**Background**
Contract spraying firms treat fields and orchards that a tractor can't enter. They run their own fleets, move between farms several times a day and pay for their own repairs. They need a folding, battery-powered six-rotor spraying drone that two people can lift from a pickup.

**Goals**
- Carry and spray 30 L (30 kg) of liquid.
- Fly for 0.17 h (10 minutes) on one pack, drawing 7 kW on average.
- Give full thrust of at least 1.7 times the take-off weight.
- Spray at least 4 L/min in all at 3 bar.
- Fold by hand, without tools, into 1.2 x 0.9 x 1.05 m (length, width, height).
- Let the liquid container come out by hand for rinsing.
- Let a mechanic change one arm in the field with hand tools in 30 minutes.

**Constraints**
- At most 37 kg ready to fly, with battery, without liquid.
- It uses the fleets' present packs: 14 cells, 51.8 V, 28 Ah, 240 x 196 x 128 mm, 8.8 kg.
- The filler takes standard S100 x 8 canister caps.
- It lands full at 2 g on firm ground.
- It works in spray mist, fertiliser dust and sun, and is washed daily. Power electronics and their connectors are sealed to IP67.
- Volume is 600 aircraft a year. Parts and assembly should cost no more than US$3,500 without the pack.
- The maker assembles in house, with some machining and welding. Its suppliers cover sheet metal, castings, forgings, extrusions, composites, plastics in all common processes, rubber, circuit boards and wiring.

## Design

**What a full load asks of each rotor**

I start with mass, because it sets everything else. I budget 33.55 kg ready to fly, so take-off is 63.55 kg and each rotor hovers at 63.55 x 9.81 / 6 = 104 N. The reserve asks for 1.7 x 104 = 177 N.

The pack holds 51.8 x 28 = 1,450 Wh. Ten minutes at 7 kW takes 7,000 x 0.17 = 1,190 Wh, or 82 %. Hover power at a given thrust falls as the propeller grows. I choose 914 mm; a 762 mm propeller would need about 914 / 762 = 1.2 times the power, and 1,190 Wh would last 8.5 minutes.

Each rotor is driven directly by a bought frameless outrunner of 100 rpm/V. A geared motor could be smaller, but it adds a gearbox to maintain in spray mist. I estimate 4.4 N m at 2,650 rpm in full hover. At 100 rpm/V the motor gives 0.0955 N m/A, so that is 46 A against 55 A rated. At 3,750 rpm thrust doubles to about 206 N and torque to 8.8 N m, or 92 A against a peak rating of 120 A.

Two 6901 bearings sit in the stator post. Thrust goes from the rotor cap into the shaft's head, down to a clip, and up through the lower bearing into a shoulder of the post. Motor torque bypasses the shaft: it runs from the magnet ring through the cap into the hub.

The blades are glass-filled nylon mouldings, which suit 3,600 of each hand a year better than laid-up carbon. Each turns on a hardened 10 mm bush seated in the hub, so its bolt only clamps. Propellers are normally proved at twice their full pull. An eye 9 mm thick would see an estimated 83 MPa at full thrust and 166 MPa in that proof, against about 110 MPa that the damp nylon bears once. So the eye is 16 mm thick, which gives 16 / 9 = 1.78 times the section for about 2 % more pull. That brings 2 x 83 x 1.02 / 1.78 = 95 MPa in the proof, and 42 x 1.02 / 1.78 = 24 MPa in hover against 55 to 60 in fatigue. That leaves out the 2 mm coring holes. They miss the narrowest section, and a cut through them 3.2 mm away keeps (10.7 x 16 - 2 x 12.7) / (9.9 x 16) = 92 % of it, which could mean 103 MPa in the proof.

**Six arms folded round 30 litres**

Neighbouring rotors stand 949 mm apart, which leaves 35 mm between tips. A regular hexagon is the obvious plan, but its centre arms would be about 552 mm from hinge to rotor. Hung down from hinges 638 mm above the floor, their lamps would strike the ground by nearly 30 mm. So I squash the hexagon: centre arms of 496 mm clear the floor by 26 mm, and side arms of 622 mm keep the spacing.

Side arms folded level would meet, since front and rear would use the same strip beside the tank. I lean their hinge pins 17 degrees at the front and 21 at the rear. The front arms then swing back and up, the rear ones forward and down.

A tank standing wholly on the frame would need about 350 mm of height on this plan, and with its handle would pass the 1.05 m limit. Mine drops through the frame and hangs by a shoulder on two rails, with its sump reaching down to 318 mm above the floor. At this volume I rotomould it in HDPE, because a blow mould costs far more to spread over 600 tanks.

The frame is two 2.5 mm aluminium decks 50 mm apart, with box rails between them. Carbon laminate would be lighter, but the cost aim decides for laser-cut 6061. I spend the money on the arms instead: carbon tubes, 40 mm outside and 37 inside, weigh 1.3 kg in all, against 2.3 kg in aluminium. At full thrust a side arm puts 206 x 0.717 = 148 N m on its outer clamp. With a section modulus of 1,680 mm3 that is 88 MPa in the plain tube there. The second clamp, 90 mm further in, takes 148 / 0.09 = 1.6 kN.

**A joint that locks without tools**

A draw latch acting 30 mm from the pivot would carry 206 x sin 17 x 0.622 / 0.03 = 1.2 kN on a front side arm, and its wear would show 21 times larger at the rotor. I use a threaded sleeve instead. The fixed half of the hinge ends in a trough that the straight arm lies in, and the moving half completes the barrel. A ribbed sleeve, M52 x 5, screws over both for four turns, until its cone wedges their noses together. Friction linings hold a folded arm where it is put.

Both hinge halves are die cast in A380, since 3,600 of each a year repay the tools and milling them from solid would not suit the price. The thread is used as cast, with 0.5 mm of play along the arm; only the fixed half's bore, the ears' inner faces, the pads and the holes are machined. I estimate 109 MPa at the trough's root at full thrust, still to be tested.

The pods are milled from one extruded section that combines controller box, tube clamp and lugs.

**Legs, liquid and current**

Four 25 x 1.5 mm legs splay 16.5 degrees to skids 689 mm apart. A full landing at 2 g brings 1,247 N. The legs stand 30 mm ahead of the middle and 150 mm behind it, and I estimate the centre of mass 20 mm behind, so the front pair takes (150 - 20) / 180 = 72 %, or 450 N a leg. At the socket's mouth, with a lever of 162 mm, that bends the leg with 73 N m, or 119 MPa, if the cross tube between the front legs gives no help.

Two 5 L/min diaphragm pumps each feed four nozzles under the side pods, by 12 mm suction and 8 mm pressure hoses. Eight nozzles at 0.59 L/min give 4.7 L/min at 3 bar, so a full tank lasts 30 / 4.7 = 6.4 minutes, inside one flight.

The battery plug feeds two potted distribution boards between the decks, and each board serves three arms. Power and signal leads run inside the arms and past the hinge pins. Each pump has its own 3.15 A fuse on the front board, and the flight controller's supply has two on the rear board, so a short in a pump can't stop it. Full thrust draws about 480 A, which the plug carries only as a peak: it is rated at 300 A continuous and 600 A peak.

**Building it, and changing an arm**

Hands lift and reach in at the decks, the tray and the skids, so their cut edges are deburred and rounded before anodising. The lower deck comes first, with boards, rails and clamped stubs. The upper deck closes the box, and the landing gear, which already carries the second pump and the radar, is bolted on under the rails. The front pump, the camera and the avionics follow, then the tank, the rear arms, the battery, the front arms and the canopy.

An arm comes off with one hinge pin, its plug and, on the side arms, its hose. The plugs are reached through hatches in the upper deck. The rear hatch lies under the battery, so a rear arm costs a battery removal, and a front one costs the canopy. Leads must be drawn through the stub before their contacts are clicked into the plug.

**Against the brief**

- Liquid, 30 L: met; the tank's room is about 33 L.
- Flight of 0.17 h at 7 kW: missed on paper, and to be tested. It rests on the 33.55 kg budget, and I estimate the pieces at 36.2 kg; that takes 7 x (66.2 / 63.55)^1.5 = 7.4 kW, so 2.65 kg must come off.
- Mass, 37 kg: to be tested on a scale; that estimate leaves only 0.8 kg. Aluminium arm tubes would break it.
- Lift by two people: not shown; 36.2 / 2 = 18 kg each has to be checked for a pickup's reach by the NIOSH equation.
- Thrust, 1.7 times: 6 x 206 / 623 = 1.98, or 1.9 at the higher mass; to be tested on a stand.
- Spray rate, 4 L/min: met, 4.7 by the nozzles' rating.
- Folded size: met, about 1.08 x 0.78 x 0.93 m over nozzles, blades and bolt heads, inside 1.2 x 0.9 x 1.05 m.
- Folding without tools: met; one ribbed sleeve frees each arm, in about four turns and a slide back along the tube.
- Container out by hand: met with the front arms unfolded, since their folded blades lie over the tank; two knob screws, a self-closing coupling and one small plug.
- Arm change in 30 minutes: to be tested.
- Pack and S100 x 8 cap: met in size, by a 242 x 198 mm tray and a 100 x 8 mm thread; the fleets must confirm the packs' plug.
- Landing at 2 g: to be tested; only the leg is worked out here.
- IP67: to be tested. The distribution boards, motor controllers and power module are potted, and the power plugs are bought to that rating. The motors are open and drained; their windings' varnish isn't specified yet and must be.
- Mist, dust, sun and washing: not shown. The pods, motor plates, stator posts, rotor caps, root clamps and canopy blocks are bare aluminium and need anodising; the tank needs UV-stabilised HDPE.
- Cost, US$3,500: not costed. Sheet-aluminium decks, cast hinges, moulded blades and the rotomoulded tank serve it.

Some weak spots stay open. The stress in the blades' eyes is only an estimate, so they must pass a spin test at twice the pull before release. A blade bolt might work loose in spite of its threadlocker, so it belongs on the daily check, and its head must be wired. The pack behind the tank pulls the balance back by 8.8 x 210 / 63.55 = 29 mm, only partly offset by the tank and avionics, so the rear rotors work harder, the rearmost by about 4 N. There is no stop button; the radio disarms the motors, and pulling the battery plug isolates everything. The plug lies inside the ring of rotors, so nobody may reach for it until they stand still. A second cut-off, independent of that radio, that works from outside the ring must be added.

design.py (build123d, millimetres) builds the pieces and their assembly, and ends with product, the parts list, where each made piece names the folder of its shop programs. Its other words: bodies: what moves as one, the first standing still; joins: how the copies of a body hold; joints: a tree, each at 0 in the pose drawn; flexible: thin and springy; stops: copies that meet at the end of a range; cables: drawn only; order: each copy with the way it comes from, and how far; show: about six seconds of the product at work; carries: the load of its use; yearly: how many are made in a year; spec: the ratings, loads, sizes and flows of such a product; drives: what moves each axis; tools: tool points with their payload; balances: it walks, flies, swims or balances. Part 1 of 4:

FILE: design.py
"""Six-rotor 30 litre spraying drone, standing folded."""

import functools
import math
from typing import NamedTuple

from build123d import *


# ---------------------------------------------------------------- layout
ARM_Z = 638                                    # the plane of the six arms; a centre arm's lamp swings 26 clear of the floor
SIDE_X, SIDE_Y, SIDE_SWEEP = 271, 252, 21      # a side arm's hinge, and its angle from the cross axis
CENTRE_Y = 398                                 # a centre arm's hinge
SIDE_LENGTH, CENTRE_LENGTH = 622, 496          # hinge to rotor axis
FRONT_ROLL, REAR_ROLL = 17, 21                 # hinge pins lean, so that folded arms pass each other
FRONT_FOLD, REAR_FOLD, CENTRE_FOLD = 125, 121, 100
TUBE_D, TUBE_BORE, SEAT_D = 40, 37, 40.1
CLEAR = {3: 3.4, 4: 4.5, 5: 5.5, 6: 6.6}       # clearance holes
SINK_D = {3: 6.8, 4: 9}                        # countersinks, ISO 10642

# ---------------------------------------------------------------- centre frame
PLATE_T, DECK_GAP = 2.5, 50
LOWER_Z, UPPER_Z = ARM_Z - DECK_GAP / 2 - PLATE_T, ARM_Z + DECK_GAP / 2
LOWER_TOP, DECK_TOP = LOWER_Z + PLATE_T, UPPER_Z + PLATE_T
DECK_CORNERS = [(47, -293, 22), (75, -263, 30), (180, -263, 18), (217, -166, 8), (186, -111, 20)]  # x, y, radius
TANK_Y = -12
WELL_PLAY, WELL_FIT = 4, 1                     # round the sump in the liner, and round the liner in the decks
LINER_T, LINER_DRAFT, LINER_DROP, LINER_RIM, LINER_RIM_T = 1.8, 2.5, 58, 12.5, 2.1
HATCH = (124, 47, 165.5)                       # width, depth and distance from the middle: over the arms' plugs
RAIL_X, RAIL_W, RAIL_WALL, RAIL_LENGTH = 169.5, 25, 2, 360
RAIL_BOLTS, KNOB_Y = (-171, -129, 50), 22
CRUSH_D, CRUSH_HOLE = 8, 8.1                   # a sleeve in the rail round each bolt
STRIP_W, STRIP_L, STRIP_HOLE = 30, 170, 11     # rubber under the tank's shoulder
SIDE_STUB, CENTRE_STUB = 200, 204              # a stub tube's inner end, from its hinge
SIDE_CLAMPS, CENTRE_CLAMPS = (-95, -185), (-118, -198)
SIDE_GROMMET, CENTRE_GROMMET = -83, -104
GROMMET_D, GROMMET_LENGTH = 54, 15
CLAMP_W, CLAMP_T, CLAMP_PITCH, CLAMP_SLIT, CLAMP_HOLE = 60, 10, 51, 1.5, 5.2  # M5 bolts in close holes
ROLL_PIN = (3, 8)                              # through the inner clamp into the stub: sets the lean of the hinge
POSTS = [(x, y) for x in (-145, 145) for y in (-246, 246)]
BOARD_W, BOARD_D, BOARD_T, BOARD_Y, BOARD_LIFT = 120, 56, 2, 159, 5.5
BOARD_HOLES = [(-24, 20), (24, 20), (-55, -1), (55, -1), (0, -21)]
POT_WALL, POT_GAP, POT_H, POT_FILL, POT_DRAFT = 2, 1.5, 16, 15.5, 1  # the box that a board is potted in
POT_EARS, POT_EAR_T, POT_BOSS_D = [(-70, -13), (70, -13)], 2.5, 4.4
SOCKET_H, PLUG_SKIRT, PLUG_TOP, LEAD_Z = 18, 10.5, 31, 24  # over the board
FEED_SOCKETS, FEED_SOCKET_D, FEED_PLUG_D, FEED_TAIL, FEED_HOLE = [(-20, -20), (20, -6)], 14, 18, (12, 25), 7  # plus and minus
ARM_SOCKETS = [(-42, 15, 180), (0, 13, 90), (42, 15, 0)]  # x, y, and the way its leads leave
ARM_SOCKET, ARM_PLUG, ARM_PINS, ARM_HOLE, SIGNAL_PINS = (14, 24), (19, 28), 14, 4.5, 4
FUSE_X, FUSE_Y, FUSE, AUX_X, AUX_HOLE = -38, (-20, -10), (17, 8, 6), (-50, -54.5), 1.5  # a fuse for each small load
CHIPS, CHIP = {"C1": (12, -22), "R1": (-19, -4), "R2": (-13, -4), "D1": (-7.5, -4)}, (4, 3, 2.5)
SIGNAL_PADS, SIGNAL_HOLE = [(46, y) for y in (-10, -13, -16, -19)], 1  # three throttles and their return
PLUG_AT, PLUG, PLUG_SCREWS, PLUG_HOLE, PLUG_POLES = (142, 141), (32, 60, 50), (-24, 24), (26, 30), 14  # the battery's plug
LOOM_HOLE_D, LOOM_BORE = 22, 18
HUB_LOOM, PUMP_LOOM, AUX_LOOM, TAIL_LOOM = (48, -204), (-41, -220), (90, -146), (-100, 128)
UPPER_LOOMS = [(-60, -230), (60, -230)]
LOWER_LOOMS = [HUB_LOOM, PUMP_LOOM, AUX_LOOM, TAIL_LOOM]
LINKS = [(-55, 214), (55, 214)]                # the radio's antennas, under the rear deck
METER_X, MANIFOLD_X, MANIFOLD_Y, PIPE_DROP = 72, 120, -234, 13  # a flow meter and a tee under each end of the deck
MOUNT_D, MOUNT_H, MOUNT_TAP = 12, 12, 4.5      # rubber bobbins under the front deck, with a blind M4 nut in each end
PAD_H, FOOT_D, FOOT_H = 6, 20, 8               # rubber under the tank, and under the battery

# ---------------------------------------------------------------- folding hinge: X along the arm, Y toward the fold, Z along the pin
PIN_Y, PIN_HOLE, PIN_PLAY = 30, 6, 0.03        # a fitted pin: it shares the bending with the trough
HINGE_STOP = 125
SOCKET_D, SOCKET_END, SOCKET_STOP = 48, -68, -16
SOCKET_BOLTS = (-29, -58)
BLOCK_Z, EAR_GAP, BRIDGE_Y, CHANNEL_X = 26.5, 42.4, 24, -10
BLOCK_FOOT = -26
BLOCK_OUTLINE = [(-13, BLOCK_FOOT), (12, BLOCK_FOOT), (12, 0), (11, 35), (6, 40), (-6, 40), (-11.5, 35), (-13, BRIDGE_Y)]
BLOCK_BEVEL, EAR_FOOT, EAR_LEAD = 13, 12, (9, 10)  # the ears' lead-in: where it starts, and its angle
SOCKET_BAND, SOCKET_BAND_W = 0.4, 30           # a raised band under the screws
BAND_BLEND = [(-12.6, SOCKET_D / 2 + SOCKET_BAND, 2), (-11.5, BLOCK_Z)]  # it runs into the block in a radius
SOCKET_SEAT_Z = SOCKET_D / 2 + 0.5
CORE_D = (39.2, 36.2)                          # the cored bore, at its mouth and at its far end
THREAD_D, THREAD_ROOT, THREAD_PITCH, THREAD_X, THREAD_TURNS = 52, 46.4, 5, 33, 4
THREAD_CREST, THREAD_LAND, THREAD_MINOR = 51.4, 0.45, 46.9  # the cast teeth have 0.5 of play along the arm in the sleeve's thread
NOSE_X, NOSE_END, NOSE_ANGLE, HALF_GAP = 55, 74, 4, 0.3
TROUGH_X, COLLAR_D, COLLAR_X = 8, 50, (24, 30)  # a collar thickens the trough's root, and tapers down before the thread
COLLAR_WEB = [(11.5, -HALF_GAP, 6), (10.5, 8)]  # the collar's edges run up into the ears in a radius
TUBE_START = 16
LINING_D, LINING_T, HINGE_PLAY = 18, 1.5, 0.04  # friction washers, bonded on the tongue; the pin's nut draws the play shut
CONE_WASHER = (11, 5.3, 1.2)                   # DIN 6796 5
TONGUE_W, CHEEK_T, BOSS_R, LUG_X = 38.4, 4.6, 9.5, -13
TOE_X, TONGUE_TOE = 32, [(26.8, THREAD_ROOT / 2 + 0.2, 3), (25.5, 50)]  # the tongue's front runs into the shell in a radius
PAD_W, PAD_CAST = EAR_GAP - 2 * LINING_T - HINGE_PLAY, 40  # over the tongue's two pads, milled and as cast
STRUT_R, STRUT_CORE = 5.5, (5.2, 4.2)          # a cored strut round the pin carries the nut's force between the cheeks
SADDLE_SCREWS, TUBE_SCREWS = (59, 67), (26, 42)
INSERT_D, INSERT_BORE, INSERT_LENGTH = 36.9, 31, 60
SLEEVE_D, SLEEVE_LENGTH, SLEEVE_RIBS, SLEEVE_RIB = 62, 56, 48, 0.8
SLEEVE_THREAD, SLEEVE_RELIEF, SLEEVE_LIP, SLEEVE_BORE = 25, 33, 48, 40.3
SLEEVE_BAND, SLEEVE_BAND_D, RELIEF_D = 6, 60, 53
RING_Z, RING_GROOVE_D, RING_GROOVE_W = 52, 43.3, 2.8
SLEEVE_PARKED, SLEEVE_LOCKED = 78, 30          # the cone wedges 3 mm before the mouth would meet the tongue
LOCK_RUN = SLEEVE_PARKED - SLEEVE_LOCKED
TIES, TIE_W, HOSE_D, SUCTION_D = (202, 410), 4, 8, 12  # the first tie also stops the sleeve, on the centre arms too
CAST_DRAFT = 2

# ---------------------------------------------------------------- rotor pod: X along the arm, Z up the rotor shaft
POD_L, POD_W, POD_FLOOR, POD_TOP, BARREL_D = 120, 66, 20, 42, 46
SLIT, LUG_T, LUG_Z, LUG_SCREW_Z = 1.5, 6, -40, -32
POD_TUBE_END = 29
INDEX_X, INDEX_HOLE = -16, 4.1                 # a screw from each side into the tube sets the rotor upright
POD_SCREWS = (-46, -18, 8, 36)
POCKET_L, POCKET_W, POCKET_Z, POCKET_R = 102, 61, 23, 6.5
LID_T, LID_HOLES = 4, [(x, y) for x in (-55.5, 55.5) for y in (-27, 27)]
LOOM_SLOT = (40, 0, 20, 22)                    # x, y, length, width: from the bore up to the controller
POD_WINDOWS, WINDOW_L, WINDOW_H = (-36, 4), 22, 10
PHASE_HOLE = (-42, 0, 16)
LID_TOP = POD_TOP + LID_T
POST_FLANGE_D, POST_SEAT_D, POST_NECK_D, POST_PILOT_D, POST_PCD = 48, 42, 30, 28, 33
SHAFT_D, BEARING_D, BEARING_W, BEARING_RACE = 12, 24, 6, 15.8                         # 6901
STATOR_D, STATOR_H, STATOR_Z, SLOTS, MAGNETS = 100, 20, 52, 36, 42
MOTOR_D, BAND_Z, BAND_TOP = 112, 49, 75
CAP_SPIGOT_D, CAP_SPIGOT, CAP_INSIDE_D, CAP_CEILING, CAP_RIM, CAP_TOP, CAP_FLAT_D = 107, 2, 103, 82.5, 84, 89, 50
VENTS, VENT_Z, VENT_H, VENT_CUTTER, VENT_AT = 14, 77.5, 4, 20, 59
CAP_BOSS_D, CAP_BOSS_Z = 38, 78.5              # a boss under the cap takes the shaft and the hub screws
CAP_SEAT, JOURNAL, BEARING_SEAT = SHAFT_D + 0.04, SHAFT_D - 0.01, BEARING_D - 0.01  # u6 in the cap, g6 sliding in the bearings, K7 round them
RELIEF = (11.6, 1)                             # for the grinding wheel, under the shaft's head
POST_TAP, LID_TAP, LENS_TAP = 11, 12, 9
SPRING_ROOM, SPACER_T, RING_D = 0.5, 2, 15.5
SPRING_T, SPRING_H = 0.4, SPRING_ROOM + 0.3    # a curved washer, 1.05 high when free: it clamps the inner rings and their sleeve against the clip
CLIP_D, CLIP_T, CLIP_GROOVE, SHAFT_END = 10, 1.2, 1.25, 42  # DIN 6799 10
BEARING_Z = (LID_TOP + SPACER_T, CAP_BOSS_Z - SPRING_ROOM - BEARING_W)
SHAFT_HEAD_D, SHAFT_HEAD_H = 16, 3
HUB_PITCH, HUB_END_R, HUB_H, HUB_WEB, HUB_GAP, HUB_PILOT = 78, 15, 9.5, 5, 34, 16.1
HUB_SCREWS = [(x, y) for x in (-10.5, 10.5) for y in (-10, 10)]
STRAP_W, STRAP_T, STRAP_HOLE = 15, 5, 6.2
PROP_D, ROOT_D, ROOT_T = 914, 30, 16           # the eye's thickness lets it bear twice the full pull
BUSH_D, BUSH_SEAT, BUSH_PLAY = 10, 2.5, 0.02   # the bush stands in a bored seat of the hub, which takes the blade's pull off the bolt
WASHER_T, RUBBER_T, RUBBER_SET = 2, 2, 1.6     # nylon under the blade; rubber over it, squeezed by a fifth
BLADE_STACK = WASHER_T + ROOT_T + RUBBER_SET
BLADE_LENGTH = (PROP_D - HUB_PITCH) / 2
BLADE_Z = CAP_TOP + HUB_H + WASHER_T + ROOT_T / 2
# station from the pivot, leading edge, trailing edge, pitch in degrees, thickness
BLADE_ROWS = [(4, 14, -14, 0, 15), (22, 15, -16, 3, 11.6), (48, 22, -26, 14, 7), (78, 28, -34, 21, 5.6), (110, 30, -36, 20, 4.7), (155, 27, -32, 17, 4.5), (210, 24, -26, 14, 4.3),
              (270, 21, -21, 12, 3.8), (330, 17, -17, 10, 3.2), (380, 13, -14, 9, 2.6), (BLADE_LENGTH, 7, -12, 8, 2)]
BLADE_SKIN, RIB_GAP, RIB_PITCH, RIB_END = 3.3, 2.4, 6.4, 104  # the root keeps its full depth in ribs that run along its pull
RIB_STARTS = (16.5, 14, 28)                      # the grooves, from the middle outward, begin past the eye
EYE_HOLES, EYE_HOLE_D, EYE_HOLES_R = 10, 2, 10.5  # blind holes in both faces core the eye out; the webs between them let its whole width bear the pull
BLADES_MEET = 9                                # two folded blades meet when they close in on each other by this angle
LEADING_STOP, TRAILING_STOP = 56.5, 47         # a blade turns this far past the hub's side, just short of meeting the strap or the hub with that edge
LENS_D, LENS_L, LENS_WALL, LENS_SPIGOT, LENS_RIBS, LENS_WINDOW = 46, 24, 2, 5, 8, 24
LENS_SCREWS = [(y, LUG_SCREW_Z) for y in (-(SLIT + LUG_T) / 2, (SLIT + LUG_T) / 2)]

# ---------------------------------------------------------------- spray booms
ROD_X, ROD_D, ROD_END, ROD_WALL, ROD_TONGUE = 22, 27, -131, 2.5, 4
ROD_DRAFT, BOOM_TEE_Y, BOOM_TEE_Z, ELBOW_TURN = 1.5, 30, -112, 15
ROD_EAR, ROD_SLEEVE, SLEEVE_HOLE = 12, 6, 6.1  # a steel sleeve in each near ear takes the clamp screw's force
BOOM_W, BOOM_T, BOOM_FLAT, BOOM_DROOP, BOOM_BEND, BOOM_WING, BOOM_CORNER = 20, 5, 29, 18, 15, 110, 6
NOZZLE_AT, NOZZLE_HOLE = 98, 10.5
FRONT_BOOM = 35                                # the front arms' booms, swivelled to shorten the folded aircraft

# ---------------------------------------------------------------- landing gear
LEG_D, LEG_WALL, LEG_SPLAY, LEG_Y = 25, 1.5, 16.5, (-30, 150)
LEG_SOCKET_D, LEG_SOCKET_L, LEG_BORE, LEG_PITCH, LEG_EAR_W = 33, 46, 25.2, 42, 14
LEG_TOP, LEG_BOLT, UNION_DOWN = 6, 30, 135     # down the leg from the deck
FOAM_D, FOAM_LENGTH = 40, 160
SKID_D, SKID_WALL, SKID_Z = 20, 1.5, FOAM_D / 2
SKID_FRONT, SKID_LENGTH = -215, 560
LEG_RUN = (LOWER_Z - SKID_Z) / math.cos(math.radians(LEG_SPLAY))
SKID_X = RAIL_X + LEG_RUN * math.sin(math.radians(LEG_SPLAY))
TEE_L, TEE_WALL, TEE_FLOOR, TEE_STEM, TEE_BOLT = 36, 3, 13.5, 50, 35
BRACE_D, BRACE_WALL, BRACE_Z, BRACE_FLOOR, BRACE_STEM = 16, 1, 270, 19, 38
BRACE_SEAT, BRACE_BOSS, BRACE_TEE_ENDS = 16.1, 20, (-10, 23)
BRACE_DOWN = (LOWER_Z - BRACE_Z) / math.cos(math.radians(LEG_SPLAY))
BRACE_X = RAIL_X + BRACE_DOWN * math.sin(math.radians(LEG_SPLAY))
HANGER_T, HANGER_W, HANGER_RING, HANGER_HOLES, HANGER_PITCH, HANGER_SLIT, HANGER_LUG = 8, 8, 24, (20, 53, 86), 44, 1.5, 4.5
RADAR_X, LOW_PUMP_X = 160, 38
PUMP_AT, PUMP_FOOT = (-88, -218), HANGER_HOLES[2] - HANGER_HOLES[0]
CAMERA_Y, CAMERA_MOUNTS = -284, [(-14, -244), (14, -244)]

# ---------------------------------------------------------------- tank, about its own middle in Y
TANK_WALL = 3
SHOULDER_X, SHOULDER_Y, SHOULDER_CORNER, SHOULDER_Z, EAVES_Z, TANK_TOP = 198, 112, 33, DECK_TOP + PAD_H, 814, 840
ROOF_X, ROOF_Y, GROOVE_W, GROOVE_DEPTH = 160, 62, 40, 3.5
SUMP_X, SUMP_Y, SUMP_CORNER, SUMP_Z, KEEL_X, KEEL_RISE = 141, 108, 26, 318, 79, 9
TANK_R, TANK_BLEND = 9, 3
NECK_AT, NECK_TILT, NECK_D, FILLER_D = (-159, 895), 20, 108, 80
NECK_THREAD_D, NECK_ROOT, NECK_PITCH, NECK_THREAD_L, NECK_START = 100, 96, 8, 26, -21  # S100 x 8, for a standard canister cap
HANDLE_PATH, HANDLE_T, HANDLE_W, WEB_Z = [(-90, 820), (-44, 900), (149, 900), (181, 800)], 25, 34, 868
OUTLET_AT, LEVEL_AT, DRAIN_AT = (-58, 28), (-24, -62), (-20, 78)
PORT_D, PORT_HOLE, PORT_BOSS_D, PORT_BOSS_H, PORT_GRIP = 16, 22, 30, 10, 10  # M16 x 1.5 in bosses welded in from outside, flush with the floor
ANCHORS = [(s * RAIL_X, KNOB_Y - TANK_Y) for s in (-1, 1)]  # two knob screws draw the shoulder down on the rails
ANCHOR_D, ANCHOR_HOLE, ANCHOR_IN, ANCHOR_TAP = 22, 14, 8, 12
SEAL_T, SEAL_SET = 2.5, 2                      # a sealing washer, free and squeezed
CAP_D, CAP_BORE, CAP_H, CAP_WALL, CAP_RIBS = 112, 101, 26, 2.5, 16
GASKET_D, GASKET_T, GASKET_SET = (CAP_BORE + 0.6, 89), 2, 1.6

# ---------------------------------------------------------------- canopy
CANOPY_T, CANOPY_DRAFT, CANOPY_Z, CANOPY_BACK, CANOPY_R = 2.2, 3, LOWER_Z - 3, -128, 8
CANOPY_CORNERS = [(50, -299, 28), (78, -269, 25), (184, -269, 24), (224, -165, 14), (173, -80, 0)]
RIM_T = 2.4                                    # the formed wall is thicker under the screws
CROWN_X = (0, 40, 80, 120, 170, 250)
CROWN_ROWS = [(-320, (700, 695, 681, 675, 672, 666)), (-215, (718, 713, 697, 688, 684, 676)), (-70, (735, 730, 714, 700, 697, 689))]
TOWER_AT = (116, -185)
TOWER_PROFILE = [(36, 675), (27, 721), (23, 726), (18.5, 761)]  # radius, height
ARCH_D, TOWER_BLEND = 56, 4
BULKHEAD_Y, BULKHEAD_T = -134, 6               # a foam wall shuts the canopy toward the tank
BLOCK_W, BLOCK_H, BLOCK_L, BLOCK_OFFSET, BLOCK_SCREW, FRONT_BLOCK_X = 16, 10, 15, 4, 10, 94

# ---------------------------------------------------------------- battery
PACK_W, PACK_D, PACK_H, PACK_Y = 240, 196, 128, 210
TRAY_T, TRAY_BEND, TRAY_H, TRAY_CORNER, STRAP_SLOT = 1.5, 2, 36, 12, (30, 4, 24)
TRAY_HALF = (PACK_W / 2 + 1, PACK_D / 2 + 1)
TRAY_WINDOW = (0, HATCH[2] - 2 - PACK_Y, 130, 54)
PACK_BOOT, PACK_BOOT_Y, PACK_BOOT_Z = (16, 24, 44), 28, 98  # behind the strap, so that the leads are long enough to pull the plug
POLE_LEADS, DATA_LEAD = (15, 1), -17           # heights at which they leave the boot, from its middle


class Arm(NamedTuple):
    name: str
    at: tuple      # the hinge, in plan
    yaw: float     # the way the arm points in flight
    roll: float    # of the hinge about the arm
    fold: float
    hand: int      # 1 turns anticlockwise seen from above, -1 clockwise
    hub: float     # where the rotor has come to rest
    blades: tuple  # how far each folded blade lies off the arm's line
    boom: float = 0  # how far the spray boom is swivelled on its bolt

    @property
    def side(self):
        return self.at[0] != 0

    @property
    def kind(self):
        return "Centre" if not self.side else "Side" if self.at[1] < 0 else "Rear side"

    @property
    def length(self):
        return SIDE_LENGTH if self.side else CENTRE_LENGTH

    @property
    def stub(self):
        return Pos(*self.at, ARM_Z) * Rot(0, 0, self.yaw) * Rot(self.roll, 0, 0)

    @property
    def level(self):
        return Pos(*self.at, ARM_Z) * Rot(0, 0, self.yaw)

    @property
    def upright(self):
        """The stub's frame, turned over if its pin points down."""
        return self.stub * Rot(180 if 90 < self.roll < 270 else 0, 0, 0)

    @property
    def swung(self):
        return self.stub * Pos(0, PIN_Y) * Rot(0, 0, self.fold) * Pos(0, -PIN_Y)

    @property
    def pod(self):
        return self.swung * Pos(self.length, 0) * Rot(-self.roll, 0, 0)

    @property
    def rotor(self):
        return self.pod * Rot(0, 0, self.hub)

    def pivot(self, k):
        return self.rotor * Pos(0, (k - 0.5) * HUB_PITCH)

    def blade(self, k):
        return self.pivot(k) * Pos(0, 0, BLADE_Z) * Rot(0, 0, 180 + self.blades[k] - self.hub)


ARMS = [
    Arm("front", (0, -CENTRE_Y), -90, -90, CENTRE_FOLD, -1, 0, (-1, 4)),
    Arm("front right", (SIDE_X, -SIDE_Y), -SIDE_SWEEP, FRONT_ROLL, FRONT_FOLD, 1, 0, (5, 13), FRONT_BOOM),
    Arm("rear right", (SIDE_X, SIDE_Y), SIDE_SWEEP, 180 + REAR_ROLL, REAR_FOLD, -1, -3, (-8, -2)),
    Arm("rear", (0, CENTRE_Y), 90, -90, CENTRE_FOLD, 1, 0, (-2, 2)),
    Arm("rear left", (-SIDE_X, SIDE_Y), 180 - SIDE_SWEEP, -REAR_ROLL, REAR_FOLD, -1, 6, (6, 12), 10),
    Arm("front left", (-SIDE_X, -SIDE_Y), 180 + SIDE_SWEEP, 180 - FRONT_ROLL, FRONT_FOLD, 1, -3, (-12, -4), -FRONT_BOOM),
]
SIDE_ARMS = [arm for arm in ARMS if arm.side]
UP, DOWN = (Align.CENTER, Align.CENTER, Align.MIN), (Align.CENTER, Align.CENTER, Align.MAX)
ALONG_X = Rot(0, 90, 0)
FLIP = Rot(180, 0, 0)


def tan(degrees):
    return math.tan(math.radians(degrees))


def spot(place, x=0, y=0, z=0):
    """A point of a frame, in the product's coordinates."""
    return [round(v, 3) for v in (place * Pos(x, y, z)).position]


def way(place, x=0, y=0, z=0):
    """A direction of a frame, in the product's coordinates."""
    return [round(v, 5) for v in ((place * Pos(x, y, z)).position - place.position).normalized()]


def outline(points, plane=Plane.XY):
    """A face from corners (u, v) or (u, v, radius)."""
    with BuildSketch() as sketch:
        Polygon(*[p[:2] for p in points], align=None)
        for p in points:
            if len(p) > 2 and p[2]:
                fillet(sketch.vertices().sort_by_distance((p[0], p[1], 0))[0], p[2])
    face = sketch.face()
    return plane * (face if face.normal_at().Z > 0 else -face)


def both_sides(half):
    """Corners of the right half, and their mirror images."""
    return half + [(-p[0], *p[1:]) for p in reversed(half)]


def clamp_places(arm):
    return [arm.level * Pos(x, 0) for x in (SIDE_CLAMPS if arm.side else CENTRE_CLAMPS)]


def wall_place(a, b, along):
    """On the canopy's inner wall between two corners: X along the wall, Y inward, on top of the lower deck."""
    inset = CANOPY_T + (LOWER_TOP + BLOCK_H / 2 - CANOPY_Z) * tan(CANOPY_DRAFT)
    return Pos(a[0], a[1], LOWER_TOP) * Rot(0, 0, math.degrees(math.atan2(b[1] - a[1], b[0] - a[0]))) * Pos(along, inset)


RIM = both_sides(CANOPY_CORNERS)
BLOCKS = [wall_place(RIM[1], RIM[2], FRONT_BLOCK_X - RIM[1][0] + BLOCK_OFFSET), wall_place(RIM[7], RIM[8], RIM[2][0] - FRONT_BLOCK_X + BLOCK_OFFSET),
          wall_place(RIM[3], RIM[4], 22 + BLOCK_OFFSET), wall_place(RIM[5], RIM[6], math.dist(RIM[5][:2], RIM[6][:2]) - 22 + BLOCK_OFFSET)]
CANOPY_SCREW = Pos(-BLOCK_OFFSET, 0, BLOCK_H / 2) * Rot(90 - CANOPY_DRAFT, 0, 0)  # in a block's frame, Z out through the wall
CLAMP_BOLTS = [spot(place, y=s * CLAMP_PITCH / 2)[:2] for arm in ARMS for place in clamp_places(arm) for s in (-1, 1)]
LEG_BOLTS = [y + s * LEG_PITCH / 2 for y in LEG_Y for s in (-1, 1)]
RAIL_HOLES = [*RAIL_BOLTS, *LEG_BOLTS]
LEANS = {"front": (-FRONT_ROLL, FRONT_ROLL), "rear": (-REAR_ROLL, REAR_ROLL), "centre": (90,)}  # a side tube is drilled for both hands
STRIP_HOLES = [(y - TANK_Y, STRIP_HOLE) for y in RAIL_HOLES if abs(y - TANK_Y) < STRIP_L / 2] + [(KNOB_Y - TANK_Y, ANCHOR_D + 1)]
ENDS = [Rot(0, 0, 0), Rot(0, 0, 180)]  # what the front has, the rear has turned round
POTS = [end * Pos(0, -BOARD_Y, LOWER_TOP) * Rot(0, 0, 180) for end in ENDS]
BOARDS = [pot * Pos(0, 0, BOARD_LIFT) for pot in POTS]
METERS, MANIFOLDS = [[end * Pos(x, MANIFOLD_Y, LOWER_Z - PIPE_DROP) for end in ENDS] for x in (METER_X, MANIFOLD_X)]
PUMP_HOLES = [(x * PUMP_FOOT / 2, y * HANGER_PITCH / 2) for x in (-1, 1) for y in (-1, 1)]
MOUNTS = [(PUMP_AT[0] + x, PUMP_AT[1] + y) for x, y in PUMP_HOLES] + CAMERA_MOUNTS
TOWERS = [(-TOWER_AT[0], TOWER_AT[1]), TOWER_AT]
NECK = Pos(NECK_AT[0], 0, NECK_AT[1]) * Rot(0, -NECK_TILT, 0)  # on the rim of the filler, in the tank's frame
POST_SCREWS = [(POST_PCD / 2 * math.cos(math.radians(a)), POST_PCD / 2 * math.sin(math.radians(a))) for a in range(45, 360, 90)]


def in_tray(x, y):
    return abs(x) < PACK_W / 2 and abs(y - PACK_Y) < PACK_D / 2


def post_radius(z):
    return ROD_D / 2 - (LUG_Z - z) * tan(ROD_DRAFT)


def nose_radius(x):
    return THREAD_ROOT / 2 - (x - NOSE_X) * tan(NOSE_ANGLE)


# ================================================================ centre frame
def deck_holes(upper):
    """(x, y, diameter) of every hole in a deck plate."""
    holes = [(x, y, CLAMP_HOLE) for x, y in CLAMP_BOLTS] + [(x, y, CLEAR[3]) for x, y in POSTS]
    holes += [(s * RAIL_X, y, CLEAR[5]) for s in (-1, 1) for y in RAIL_HOLES] + [(s * RAIL_X, KNOB_Y, CLEAR[6]) for s in (-1, 1)]
    holes += [(x, y, LOOM_HOLE_D) for x, y in (UPPER_LOOMS if upper else LOWER_LOOMS)]
    if upper:
        return holes + [(x, y, CLEAR[3]) for x, y in TOWERS] + [(PLUG_AT[0], PLUG_AT[1] + y, CLEAR[3]) for y in PLUG_SCREWS]
    holes += [(*spot(pot, x, y)[:2], CLEAR[4]) for pot in POTS for x, y in POT_EARS]
    holes += [(*spot(block, BLOCK_OFFSET, BLOCK_SCREW)[:2], CLEAR[3]) for block in BLOCKS]
    holes += [(*spot(fitting)[:2], CLEAR[3]) for fitting in METERS + MANIFOLDS]
    return holes + [(x, y, CLEAR[4]) for x, y in MOUNTS] + [(x, y, CLEAR[6]) for x, y in LINKS]


def octagon(x, y, corner, radius):
    return both_sides([(x - corner, -y, radius), (x, corner - y, radius), (x, y - corner, radius), (x - corner, y, radius)])


def well(z, more=0):
    """The liner's inside at z over the upper deck, or an outline further out by more."""
    gap = WELL_PLAY + (z + LINER_DROP) * tan(LINER_DRAFT) + more
    return outline(inset(octagon(SUMP_X, SUMP_Y, SUMP_CORNER, TANK_R + 5), -gap), Plane.XY.offset(z))


def deck(upper):
    top = 0 if upper else LOWER_TOP - DECK_TOP
    with BuildPart() as plate:
        extrude(outline(both_sides(DECK_CORNERS + [(x, -y, r) for x, y, r in reversed(DECK_CORNERS)])), PLATE_T)
        extrude(well(top, LINER_T + WELL_FIT).moved(Pos(0, TANK_Y, -top)), PLATE_T, mode=Mode.SUBTRACT)
        holes = deck_holes(upper)
        for size in sorted({d for x, y, d in holes}):
            with Locations(*[(x, y) for x, y, d in holes if d == size]):
                Cylinder(size / 2, PLATE_T, align=UP, mode=Mode.SUBTRACT)
        if upper:
            with BuildSketch():
                with Locations((0, -HATCH[2]), (0, HATCH[2])):
                    RectangleRounded(*HATCH[:2], 10)
                with Locations(PLUG_AT):
                    RectangleRounded(*PLUG_HOLE, 5)
            extrude(amount=PLATE_T, mode=Mode.SUBTRACT)
    return plate.part


def make_lower_deck():
    return deck(False)


def make_upper_deck():
    return deck(True)


def make_well_liner():
    """Guides the sump, and keeps it and its spills off the decks' edges, the leads and the power boards"""
    with BuildPart() as liner:
        loft([well(-LINER_DROP, LINER_T), well(0, LINER_T)], ruled=True)
        Box(2 * (SUMP_X + LINER_RIM), 2 * (SUMP_Y + LINER_RIM), LINER_RIM_T, align=UP)
        loft([well(-LINER_DROP), well(LINER_RIM_T)], ruled=True, mode=Mode.SUBTRACT)
        fillet(liner.faces().sort_by(Axis.Z)[-1].inner_wires()[0].edges(), LINER_T)
    return liner.part


def make_rail():
    """Box section between the decks, on each side of the tank."""
    with BuildPart() as rail:
        with BuildSketch(Plane.XZ):
            Rectangle(RAIL_W, DECK_GAP)
            Rectangle(RAIL_W - 2 * RAIL_WALL, DECK_GAP - 2 * RAIL_WALL, mode=Mode.SUBTRACT)
        extrude(amount=RAIL_LENGTH / 2, both=True)
        with Locations(*[(0, y) for y in RAIL_HOLES]):
            Cylinder(CLEAR[5] / 2, DECK_GAP, mode=Mode.SUBTRACT)
            Cylinder(CRUSH_HOLE / 2, DECK_GAP, align=UP, mode=Mode.SUBTRACT)
        with Locations((0, KNOB_Y)):
            Cylinder(CLEAR[6] / 2, DECK_GAP, mode=Mode.SUBTRACT)
    return rail.part


def make_tank_strip():
    """Spreads the tank's weight along a rail, and clears the bolt heads and the tank's anchor."""
    with BuildPart() as strip:
        with BuildSketch():
            RectangleRounded(STRIP_W, STRIP_L, 3)
            for y, size in STRIP_HOLES:
                with Locations((0, y)):
                    Circle(size / 2, mode=Mode.SUBTRACT)
        extrude(amount=PAD_H)
    return strip.part


def clamp_outline():
    with BuildSketch() as plan:
        RectangleRounded(CLAMP_W, DECK_GAP, 1.5)
        Circle(SEAT_D / 2, mode=Mode.SUBTRACT)
        Rectangle(CLAMP_W, CLAMP_SLIT, align=(Align.MIN, Align.CENTER), mode=Mode.SUBTRACT)
    return plan.face()


def make_root_clamp():
    """A slit collar: two hold each stub. The deck bolts draw them shut on epoxy, which passes the arm's bending to the decks."""
    with BuildPart() as clamp:
        extrude(clamp_outline(), CLAMP_T / 2, both=True)
        with Locations((-CLAMP_PITCH / 2, 0), (CLAMP_PITCH / 2, 0)):
            Cylinder(CLAMP_HOLE / 2, DECK_GAP, rotation=(90, 0, 0), mode=Mode.SUBTRACT)
        Cylinder(ROLL_PIN[0] / 2, DECK_GAP, rotation=(-90, 0, 0), align=UP, mode=Mode.SUBTRACT)
    return clamp.part


def tube(outside, bore, length, holes=(), hole=CLEAR[4]):
    """A tube along Z from 0, with cross holes along X."""
    with BuildPart() as piece:
        with BuildSketch():
            Circle(outside / 2)
            Circle(bore / 2, mode=Mode.SUBTRACT)
        extrude(amount=length)
        for z in holes:
            with Locations((0, 0, z)):
                Cylinder(hole / 2, 2 * outside, rotation=(0, 90, 0), mode=Mode.SUBTRACT)
    return piece.part


def make_root_grommet():
    return tube(GROMMET_D, TUBE_D, GROMMET_LENGTH)


def make_canopy_block():
    """Takes a canopy screw; its front is sawn to the lean of the wall."""
    lean = BLOCK_H / 2 * tan(CANOPY_DRAFT)
    with BuildPart() as block:
        extrude(outline([(-lean, 0), (BLOCK_L, 0), (BLOCK_L, BLOCK_H), (lean, BLOCK_H)], Plane.YZ), BLOCK_W / 2, both=True)
        with Locations((BLOCK_OFFSET, BLOCK_SCREW)):
            Cylinder(1.5, 3 * BLOCK_H, mode=Mode.SUBTRACT)
        with Locations(CANOPY_SCREW):
            Cylinder(1.5, 3 * BLOCK_L, mode=Mode.SUBTRACT)
    return block.part


def make_battery_tray():
    """A pan with four free flanges; the side flanges have a slot for the strap."""
    half_w, half_d = TRAY_HALF
    with BuildPart() as tray:
        for plane, half, run in ((Plane.XZ, half_w, half_d - TRAY_CORNER), (Plane.YZ, half_d, half_w - TRAY_CORNER)):
            section = [(half + TRAY_T, 0, TRAY_BEND + TRAY_T), (half + TRAY_T, TRAY_H), (half, TRAY_H), (half, TRAY_T, TRAY_BEND)]
            extrude(outline(section + [(-p[0], *p[1:]) for p in reversed(section)], plane), run, both=True)
        with BuildSketch():
            with Locations(TRAY_WINDOW[:2]):
                RectangleRounded(*TRAY_WINDOW[2:], 10)
            with Locations(*tray_holes()):
                Circle(CLEAR[5] / 2)
        extrude(amount=TRAY_T, mode=Mode.SUBTRACT)
        with BuildSketch(Plane.YZ):
            with Locations((0, STRAP_SLOT[2])):
                SlotOverall(*STRAP_SLOT[:2])
        extrude(amount=PACK_W, both=True, mode=Mode.SUBTRACT)
    return tray.part


def tray_holes():
    return [(x, y - PACK_Y) for x, y in CLAMP_BOLTS if in_tray(x, y)]


def board_terminals():
    """Each terminal's holes as (x, y, diameter), plus and minus first: the feed, three arms, two small loads, and the throttle lead."""
    terminals = [[(x, y, FEED_HOLE) for x, y in FEED_SOCKETS]]
    for x, y, turn in ARM_SOCKETS:
        at = Pos(x, y) * Rot(0, 0, turn)
        terminals.append([(*spot(at, 0, s * ARM_PINS / 2)[:2], ARM_HOLE) for s in (-1, 1)] + [(*spot(at, s * SIGNAL_PINS / 2)[:2], SIGNAL_HOLE) for s in (-1, 1)])
    return terminals + [[(x, y, AUX_HOLE) for x in AUX_X] for y in FUSE_Y] + [[(x, y, SIGNAL_HOLE) for x, y in SIGNAL_PADS]]


def make_power_board():
    with BuildPart() as board:
        with BuildSketch():
            Rectangle(BOARD_W, BOARD_D)
            with Locations(*BOARD_HOLES):
                Circle(1.6, mode=Mode.SUBTRACT)
            for x, y, size in sum(board_terminals(), []):
                with Locations((x, y)):
                    Circle(size / 2, mode=Mode.SUBTRACT)
        extrude(amount=BOARD_T)
    return board.part


def pot_room(height):
    with BuildPart() as room:
        with BuildSketch(Plane.XY.offset(POT_WALL)):
            RectangleRounded(BOARD_W + 2 * POT_GAP, BOARD_D + 2 * POT_GAP, 2)
        extrude(amount=height - POT_WALL, taper=-POT_DRAFT)
    return room.part


def make_board_pot():
    """An open box with two ears; the board lies on five pegged bosses and is potted in it"""
    room = pot_room(POT_H)
    with BuildPart() as pot:
        with BuildSketch():
            RectangleRounded(BOARD_W + 2 * (POT_GAP + POT_WALL), BOARD_D + 2 * (POT_GAP + POT_WALL), 2 + POT_WALL)
        extrude(amount=POT_H, taper=POT_DRAFT)
        with BuildSketch():
            with Locations((0, POT_EARS[0][1])):
                SlotCenterToCenter(2 * POT_EARS[1][0], 12)
            with Locations(*POT_EARS):
                Circle(CLEAR[4] / 2, mode=Mode.SUBTRACT)
        extrude(amount=POT_EAR_T)
        add(room, mode=Mode.SUBTRACT)
        with Locations(*[(x, y, POT_WALL) for x, y in BOARD_HOLES]):
            Cone(POT_BOSS_D / 2, POT_BOSS_D / 2 - 0.2, BOARD_LIFT - POT_WALL, align=UP)
        with Locations(*[(x, y, BOARD_LIFT) for x, y in BOARD_HOLES]):
            Cone(1.5, 1.3, BOARD_T, align=UP)
    return pot.part


def make_potting():
    """Covers the board, its fuses and every solder joint; only the sealed sockets stand out"""
    room, top = pot_room(POT_FILL), BOARD_LIFT + BOARD_T
    with BuildPart() as resin:
        add(room)
        with Locations(*[(x, y, POT_WALL) for x, y in BOARD_HOLES]):
            Cylinder(POT_BOSS_D / 2, BOARD_LIFT - POT_WALL, align=UP, mode=Mode.SUBTRACT)
        with BuildSketch(Plane.XY.offset(BOARD_LIFT)):
            Rectangle(BOARD_W, BOARD_D)
        extrude(amount=BOARD_T, mode=Mode.SUBTRACT)
        with Locations(*[(FUSE_X, y, top) for y in FUSE_Y]):
            Box(*FUSE, align=UP, mode=Mode.SUBTRACT)
        with Locations(*[(x, y, top) for x, y in CHIPS.values()]):
            Box(*CHIP, align=UP, mode=Mode.SUBTRACT)
        with BuildSketch(Plane.XY.offset(top)):
            with Locations(*FEED_SOCKETS):
                Circle(FEED_SOCKET_D / 2)
            with Locations(*[Pos(x, y) * Rot(0, 0, turn) for x, y, turn in ARM_SOCKETS]):
                RectangleRounded(*ARM_SOCKET, 4)
        extrude(amount=SOCKET_H, mode=Mode.SUBTRACT)
    return resin.part


# ================================================================ folding hinge
def threaded_half(start, way):
    """Half a barrel with its share of the M52 x 5 lock thread and of the tapered nose; way is the side of Y it lies on."""
    root, crest, land = THREAD_ROOT / 2, THREAD_CREST / 2, THREAD_LAND / 2
    flank = (crest - root + 0.3) * tan(28) + land
    path = Edge.make_helix(THREAD_PITCH, 0.6 * THREAD_PITCH, root)
    with BuildPart() as ridge:  # a little over half a turn about Z
        sweep(outline([(root - 0.3, -flank), (crest, -land), (crest, land), (root - 0.3, flank)], Plane.XZ), path, is_frenet=True)
    centred = Rot(0, 0, -0.3 * 360) * Pos(0, 0, -0.3 * THREAD_PITCH)
    first = THREAD_X + (THREAD_PITCH / 2 if way < 0 else 0)
    with BuildPart() as half:
        profile = [(start, 0), (start, root), (NOSE_X, root), (NOSE_END - 0.6, nose_radius(NOSE_END - 0.6)), (NOSE_END, SEAT_D / 2 - 0.5), (NOSE_END, 0)]
        revolve(outline(profile, Plane.XY.rotated((180 if way > 0 else 0, 0, 0))), Axis.X)
        with Locations(*[Plane(origin=(first + k * THREAD_PITCH, 0, 0), x_dir=(0, way, 0), z_dir=(1, 0, 0)).location * centred for k in range(THREAD_TURNS)]):
            add(ridge.part)
        split(bisect_by=Plane(origin=(0, way * HALF_GAP, 0), z_dir=(0, way, 0)))
    return half.part


def socket_channel():
    """The room that the arm's tube swings into: the trough, and the gap between the ears."""
    with BuildPart() as channel:
        with BuildSketch(Plane.YZ.offset(CHANNEL_X - 3)):
            with BuildLine():
                r, top = SEAT_D / 2, 80
                ThreePointArc((0, r), (-r, 0), (0, -r))
                Polyline((0, -r), (top, -r - top * tan(1)), (top, r + top * tan(1)), (0, r))
            make_face()
        extrude(amount=NOSE_END + 30)
        split(bisect_by=Plane(origin=(CHANNEL_X, 0, 0), z_dir=(1, tan(1.5), 0)))
        with Locations((CHANNEL_X, BRIDGE_Y, 0)):
            Box(12, 80 - BRIDGE_Y, SEAT_D, align=(Align.CENTER, Align.MIN, Align.CENTER))
    return channel.part


def trough_collar(start):
    """The trough's root, where the arm's bending passes into the block."""
    knee, end = COLLAR_X
    with BuildPart() as collar:
        revolve(outline([(start, 0), (start, COLLAR_D / 2), (knee, COLLAR_D / 2), (end, THREAD_ROOT / 2), (end, 0)]), Axis.X)
        extrude(outline([(start, -COLLAR_D), (end, -COLLAR_D), (end, -HALF_GAP), *COLLAR_WEB, (start, COLLAR_WEB[-1][1])]), COLLAR_D, both=True, mode=Mode.INTERSECT)
    return collar.part


@functools.cache
def socket_casting():
    half = [(BLOCK_FOOT - 1, BLOCK_Z - BLOCK_BEVEL - 1), (BLOCK_FOOT + BLOCK_BEVEL, BLOCK_Z), (50, BLOCK_Z)]
    bevel = half + [(y, -z) for y, z in reversed(half)]
    trough, collar, channel = threaded_half(TROUGH_X, -1), trough_collar(TROUGH_X), socket_channel()
    with BuildPart() as band:
        with BuildSketch():
            with Locations((SOCKET_END + 2, 0)):
                Rectangle(-SOCKET_END - 8, SOCKET_BAND_W + 2, align=(Align.MIN, Align.CENTER))
        extrude(amount=SOCKET_D / 2 + 2, both=True, taper=3)
        revolve(outline([(SOCKET_END, 0), (SOCKET_END, SOCKET_D / 2 + SOCKET_BAND), *BAND_BLEND, (0, BLOCK_Z), (0, 0)]), Axis.X, mode=Mode.INTERSECT)
    with BuildPart() as socket:
        extrude(outline(BLOCK_OUTLINE), BLOCK_Z, both=True, taper=CAST_DRAFT)
        extrude(outline(bevel, Plane.YZ), 30, both=True, mode=Mode.INTERSECT)
        revolve(outline([(SOCKET_END, 0), (SOCKET_END, SOCKET_D / 2 - 1), (SOCKET_END + 1, SOCKET_D / 2), (-11, SOCKET_D / 2 - 0.2), (-11, 0)]), Axis.X)
        add(band.part)
        with Locations(*[Pos(x, 0) * Rot(turn, 0, 0) * Pos(0, 0, SOCKET_SEAT_Z) for x in SOCKET_BOLTS for turn in (0, 180)]):
            Cone(6, 4.6, 3, align=DOWN)  # seats for the bolts
        add([trough, collar])
        add(channel, mode=Mode.SUBTRACT)
        with Locations(Pos(SOCKET_END, 0) * ALONG_X):
            Cone(CORE_D[0] / 2, CORE_D[1] / 2, CHANNEL_X + 2 - SOCKET_END, align=UP, mode=Mode.SUBTRACT)
    return socket.part


def make_hinge_socket():
    """The fixed half: a socket on the stub, two ears, and a threaded trough that the straight arm lies in."""
    with BuildPart() as socket:
        add(socket_casting())
        with Locations(Pos(SOCKET_END, 0) * ALONG_X):
            Cylinder(SEAT_D / 2, SOCKET_STOP - SOCKET_END, align=UP, mode=Mode.SUBTRACT)
        with Locations((0, BRIDGE_Y, 0)):
            Box(40, 30, EAR_GAP, align=(Align.CENTER, Align.MIN, Align.CENTER), mode=Mode.SUBTRACT)
        with BuildSketch(Plane.XZ.offset(-EAR_FOOT)):
            with Locations((CHANNEL_X + 20.5, 0)):
                RectangleRounded(40, EAR_GAP, 2.5)
        extrude(amount=EAR_FOOT - BRIDGE_Y, mode=Mode.SUBTRACT)
        flare = EAR_GAP / 2 + 6 * tan(EAR_LEAD[1])
        extrude(outline([(EAR_LEAD[0], -EAR_GAP / 2), (EAR_LEAD[0] + 6, -flare), (EAR_LEAD[0] + 6, flare), (EAR_LEAD[0], EAR_GAP / 2)], Plane.XZ.offset(-EAR_FOOT)), 40, dir=(0, 1, 0), mode=Mode.SUBTRACT)
        with Locations((0, PIN_Y)):
            Cylinder(PIN_HOLE / 2, 3 * BLOCK_Z, mode=Mode.SUBTRACT)
        with Locations(*[(x, 0) for x in SOCKET_BOLTS]):
            Cylinder(CLEAR[4] / 2, 3 * BLOCK_Z, mode=Mode.SUBTRACT)
    return socket.part


def folded_back(x, y):
    """Where a point of the fully folded arm lies when the arm is straight."""
    return tuple(spot(Pos(0, PIN_Y) * Rot(0, 0, -HINGE_STOP), x, y - PIN_Y)[:2])


def tongue_pocket():
    """The room between the tongue's cheeks and round the strut, open toward the tube."""
    inner, r = TONGUE_W / 2 - CHEEK_T, STRUT_R
    strut = [(-r - 0.5, 41), (-r + 0.2, PIN_Y - r, r - 0.5), (r - 0.2, PIN_Y - r, r - 0.5), (r + 0.2, 38), (r + 2, 38)]
    with BuildPart() as pocket:
        extrude(outline([(-14, -1), (-14, 41), *strut, (21, 22), (21.6, -1)]), inner + 2, both=True)
        extrude(outline([(-1, -inner - 42 * tan(1.5)), (41, -inner), (41, inner), (-1, inner + 42 * tan(1.5))], Plane.YZ), 30, both=True, mode=Mode.INTERSECT)
    return pocket.part

@functools.cache
def saddle_casting():
    lug, heel = folded_back(LUG_X, BRIDGE_Y), folded_back(-4, BRIDGE_Y)
    tongue = [(TOE_X, 9), (TOE_X, 22), (27, 22, 6), (lug[0] + 4.5, lug[1]), lug, heel, (-4, PIN_Y - 8), (TUBE_START + 1, 9)]
    shell, pocket = threaded_half(TUBE_START, 1), tongue_pocket()
    with BuildPart() as saddle:
        extrude(outline(tongue), TONGUE_W / 2, both=True, taper=CAST_DRAFT)
        revolve(outline([(LUG_X, 0), (TOE_X, 0), (TOE_X, THREAD_ROOT / 2 - 0.5), *TONGUE_TOE, (LUG_X, TONGUE_TOE[-1][1])], Plane.XZ), Axis.X, mode=Mode.INTERSECT)
        with BuildSketch():
            with Locations((0, PIN_Y)):
                Circle(BOSS_R)
        extrude(amount=PAD_CAST / 2, both=True, taper=CAST_DRAFT)
        with Locations(Pos(0, PIN_Y), Pos(0, PIN_Y) * FLIP):
            Cone(STRUT_CORE[1] / 2, STRUT_CORE[0] / 2, PAD_CAST / 2, align=UP, mode=Mode.SUBTRACT)
        add(shell)
        Cylinder(SEAT_D / 2, 2 * NOSE_END + 10, rotation=(0, 90, 0), mode=Mode.SUBTRACT)
        add(pocket, mode=Mode.SUBTRACT)
    return saddle.part


def sunk_places(xs, radius, way):
    """Heads of M3 countersunk screws, just under a round face on the side way of Y."""
    return [Pos(x, way * (radius(x + 3.4) - 0.3), 0) * Rot(-90 * way, 0, 0) for x in xs]


SADDLE_HEADS = sunk_places(SADDLE_SCREWS, nose_radius, 1)
TUBE_HEADS = sunk_places(TUBE_SCREWS, lambda x: TUBE_D / 2, -1)


def sunk_hole(size, hole, depth):
    """The room for a countersunk screw whose head's top is at the origin."""
    r = SINK_D[size] / 2
    with BuildPart() as room:
        revolve(outline([(0, 1), (r + 1, 1), (hole / 2, hole / 2 - r), (hole / 2, -depth), (0, -depth)], Plane.XZ))
    return room.part


def make_hinge_saddle():
    """The moving half: bonded and screwed on the arm tube, with the tongue and the other half of the thread."""
    hole = sunk_hole(3, CLEAR[3], 8)
    with BuildPart() as saddle:
        add(saddle_casting())
        with Locations(*[Pos(0, PIN_Y) * side * Pos(0, 0, PAD_W / 2) for side in (Pos(), FLIP)]):
            Cylinder(BOSS_R + 1, 2, align=UP, mode=Mode.SUBTRACT)
        with Locations((0, PIN_Y)):
            Cylinder(PIN_HOLE / 2, 2 * TONGUE_W, mode=Mode.SUBTRACT)
        with Locations(*SADDLE_HEADS):
            add(hole, mode=Mode.SUBTRACT)
    return saddle.part


def make_tube_insert():
    """Bonded in the arm tube under the sleeve's grip"""
    hole = sunk_hole(3, 3, 8)
    with BuildPart() as insert:
        with BuildSketch(Plane.YZ.offset(TUBE_START)):
            Circle(INSERT_D / 2)
            Circle(INSERT_BORE / 2, mode=Mode.SUBTRACT)
        extrude(amount=INSERT_LENGTH)
        chamfer(insert.edges().filter_by(GeomType.CIRCLE), 0.5)
        with Locations(*TUBE_HEADS):
            add(hole, mode=Mode.SUBTRACT)
        with Locations(*SADDLE_HEADS):
            Cylinder(1.5, 10, align=DOWN, mode=Mode.SUBTRACT)
    return insert.part


def sleeve_section():
    """Corners of the ribbed profile."""
    step = 360 / SLEEVE_RIBS
    corners = [(0, SLEEVE_RIB), (0.2, 0), (0.55, 0), (0.75, SLEEVE_RIB)]
    return [tuple(spot(Rot(0, 0, (k + f) * step), SLEEVE_D / 2 - sunk)[:2]) for k in range(SLEEVE_RIBS) for f, sunk in corners]


def sleeve_taper(z):
    return nose_radius(SLEEVE_LOCKED + z)


def make_lock_sleeve():
    """Screws over both halves (M52 x 5) until its cone wedges their noses together."""
    groove = (RING_Z - RING_GROOVE_W / 2, RING_Z + RING_GROOVE_W / 2)
    inside = [(0, 0), (THREAD_D / 2 + 1, 0), (THREAD_D / 2, 1), (THREAD_D / 2, SLEEVE_THREAD), (RELIEF_D / 2, SLEEVE_THREAD), (RELIEF_D / 2, SLEEVE_RELIEF), (sleeve_taper(SLEEVE_RELIEF), SLEEVE_RELIEF),
              (sleeve_taper(SLEEVE_LIP), SLEEVE_LIP), (SLEEVE_BORE / 2, SLEEVE_LIP), (SLEEVE_BORE / 2, groove[0]), (RING_GROOVE_D / 2, groove[0]), (RING_GROOVE_D / 2, groove[1]), (SLEEVE_BORE / 2, groove[1]),
              (SLEEVE_BORE / 2, SLEEVE_LENGTH - 0.5), (SLEEVE_BORE / 2 + 0.5, SLEEVE_LENGTH), (0, SLEEVE_LENGTH)]
    band, r = SLEEVE_BAND_D / 2, SLEEVE_D / 2 + 1
    outside = [(0, 0), (band - 0.5, 0), (band, 0.5), (band, SLEEVE_BAND), (r, SLEEVE_BAND + r - band), (r, SLEEVE_LENGTH - 6), (r - 6, SLEEVE_LENGTH), (0, SLEEVE_LENGTH)]
    with BuildPart() as sleeve:
        extrude(outline(sleeve_section()), SLEEVE_LENGTH)
        revolve(outline(outside, Plane.XZ), mode=Mode.INTERSECT)
        revolve(outline(inside, Plane.XZ), mode=Mode.SUBTRACT)
    return sleeve.part


# ================================================================ rotor pod
def pod_section():
    """The extruded section, in Y and Z: controller box, barrel, and a keel that is slit into two clamp lugs."""
    with BuildSketch() as section:
        Circle(BARREL_D / 2)
        with Locations((0, POD_FLOOR)):
            RectangleRounded(POD_W, POD_TOP - POD_FLOOR, 1.5, align=(Align.CENTER, Align.MIN))
        Polygon((-20, 11), (20, 11), (23, POD_FLOOR + 0.5), (-23, POD_FLOOR + 0.5), align=None)
        with Locations((0, LUG_Z)):
            RectangleRounded(SLIT + 2 * LUG_T, 25, 1, align=(Align.CENTER, Align.MIN))
        Circle(SEAT_D / 2, mode=Mode.SUBTRACT)
    return section.face()


def make_pod_housing():
    """Clamps on the arm tube and holds the potted motor controller; water drains through the slit."""
    with BuildPart() as housing:
        extrude(Plane.YZ * pod_section(), POD_L / 2, both=True)
        Box(POD_L, SLIT, -LUG_Z, align=DOWN, mode=Mode.SUBTRACT)
        with BuildSketch(Plane.XY.offset(POCKET_Z)):
            RectangleRounded(POCKET_L, POCKET_W, POCKET_R)
        extrude(amount=POD_TOP, mode=Mode.SUBTRACT)
        with BuildSketch(Plane.XY.offset(POCKET_Z)):
            with Locations(LOOM_SLOT[:2]):
                RectangleRounded(*LOOM_SLOT[2:], POCKET_R)
        extrude(amount=-POCKET_Z, mode=Mode.SUBTRACT)
        with BuildSketch(Plane.XZ):
            with Locations(*[(x, 0) for x in POD_WINDOWS]):
                RectangleRounded(WINDOW_L, WINDOW_H, 3.5)
        extrude(amount=BARREL_D, both=True, mode=Mode.SUBTRACT)
        with Locations(*[(x, y, POD_TOP) for x, y in LID_HOLES]):
            Cylinder(2, LID_TAP, align=DOWN, mode=Mode.SUBTRACT)
        with Locations(*[Pos(x, 0, LUG_SCREW_Z) * Rot(90, 0, 0) for x in POD_SCREWS]):
            Cylinder(CLEAR[4] / 2, 10, align=UP, mode=Mode.SUBTRACT)
            Cylinder(2, 10, align=DOWN, mode=Mode.SUBTRACT)
        with Locations((INDEX_X, 0)):
            Cylinder(2, 2 * BARREL_D, rotation=(90, 0, 0), mode=Mode.SUBTRACT)
        with Locations(*[Pos(POD_L / 2, y, z) * ALONG_X for y, z in LENS_SCREWS]):
            Cylinder(1.5, LENS_TAP, align=DOWN, mode=Mode.SUBTRACT)
    return housing.part


def make_motor_plate():
    """Closes the housing and carries the stator post."""
    hole = sunk_hole(3, CLEAR[3], 8)
    with BuildPart() as plate:
        with BuildSketch():
            RectangleRounded(POD_L, POD_W, 3)
            Circle(POST_PILOT_D / 2 - 2, mode=Mode.SUBTRACT)
            with Locations(*LID_HOLES):
                Circle(CLEAR[4] / 2, mode=Mode.SUBTRACT)
            with Locations(PHASE_HOLE[:2]):
                Circle(PHASE_HOLE[2] / 2, mode=Mode.SUBTRACT)
        extrude(amount=LID_T)
        with Locations(*[Pos(x, y) * FLIP for x, y in POST_SCREWS]):
            add(hole, mode=Mode.SUBTRACT)
    return plate.part


def post_profiles():
    """Outside and bore of the stator post, as (radius, height) from the bottom up."""
    top, seat, c = BEARING_Z[1] + BEARING_W, STATOR_Z + STATOR_H, 0.5
    outside = [(POST_FLANGE_D / 2 - c, LID_TOP), (POST_FLANGE_D / 2, LID_TOP + c), (POST_FLANGE_D / 2, STATOR_Z), (POST_SEAT_D / 2, STATOR_Z), (POST_SEAT_D / 2, seat - 8 - c), (POST_SEAT_D / 2 - c, seat - 8),
               (POST_NECK_D / 2, seat - 8), (POST_NECK_D / 2, top - c), (POST_NECK_D / 2 - c, top)]
    r, land = BEARING_SEAT / 2, BEARING_D / 2 - 1.5
    bore = [(r + c, LID_TOP), (r, LID_TOP + c), (r, BEARING_Z[0] + BEARING_W), (land, BEARING_Z[0] + BEARING_W), (land, BEARING_Z[1]), (r, BEARING_Z[1]), (r, top - c), (r + c, top)]
    return outside, bore


def make_stator_post():
    """Carries the stator outside and both bearings inside"""
    outside, bore = post_profiles()
    with BuildPart() as post:
        revolve(outline(outside + bore[::-1], Plane.XZ))
        with Locations(*[(x, y, LID_TOP) for x, y in POST_SCREWS]):
            Cylinder(1.5, POST_TAP, align=UP, mode=Mode.SUBTRACT)
    return post.part


def make_rotor_shaft():
    """Headed above the cap, grooved below for its clip"""
    r, head, c, top = JOURNAL / 2, SHAFT_HEAD_D / 2, 0.5, CAP_TOP + SHAFT_HEAD_H
    seat = [(r, CAP_BOSS_Z), (CAP_SEAT / 2, CAP_BOSS_Z), (CAP_SEAT / 2, CAP_TOP - RELIEF[1]), (RELIEF[0] / 2, CAP_TOP - RELIEF[1]), (RELIEF[0] / 2, CAP_TOP)]
    groove = [(r, LID_TOP - CLIP_GROOVE), (CLIP_D / 2, LID_TOP - CLIP_GROOVE), (CLIP_D / 2, LID_TOP), (r, LID_TOP)]
    with BuildPart() as shaft:
        revolve(outline([(0, SHAFT_END), (r - c, SHAFT_END), (r, SHAFT_END + c), *groove, *seat, (head, CAP_TOP), (head, top - c), (head - c, top), (0, top)], Plane.XZ))
    return shaft.part


def cap_profile():
    """The rotor cap's outside, as (radius, height) from the spigot up to the flat."""
    r = MOTOR_D / 2
    return [(CAP_SPIGOT_D / 2 - 0.5, BAND_TOP - CAP_SPIGOT), (CAP_SPIGOT_D / 2, BAND_TOP - CAP_SPIGOT + 0.5), (CAP_SPIGOT_D / 2, BAND_TOP), (r, BAND_TOP), (r, CAP_RIM - 1), (r - 1, CAP_RIM), (CAP_FLAT_D / 2, CAP_TOP)]


def make_rotor_cap():
    """The silver top of the rotor, with a ring of cooling slots."""
    bore, boss = SHAFT_D / 2, CAP_BOSS_D / 2
    with BuildPart() as cap:
        revolve(outline(cap_profile() + [(bore + 0.5, CAP_TOP), (bore, CAP_TOP - 0.5), (bore, CAP_BOSS_Z), (boss, CAP_BOSS_Z), (boss, CAP_CEILING), (CAP_INSIDE_D / 2, CAP_CEILING), (CAP_INSIDE_D / 2, BAND_TOP - CAP_SPIGOT)], Plane.XZ))
        with BuildSketch(Plane.XY.offset(VENT_Z)):
            with PolarLocations(VENT_AT, VENTS):
                Circle(VENT_CUTTER / 2)
        extrude(amount=VENT_H, mode=Mode.SUBTRACT)
        with Locations(*[(x, y, CAP_TOP) for x, y in HUB_SCREWS]):
            Cylinder(2, CAP_TOP - CAP_BOSS_Z, align=DOWN, mode=Mode.SUBTRACT)
    return cap.part


def hub_outline():
    with BuildSketch() as plan:
        SlotCenterToCenter(HUB_PITCH, 2 * HUB_END_R, rotation=90)
    return plan.face()
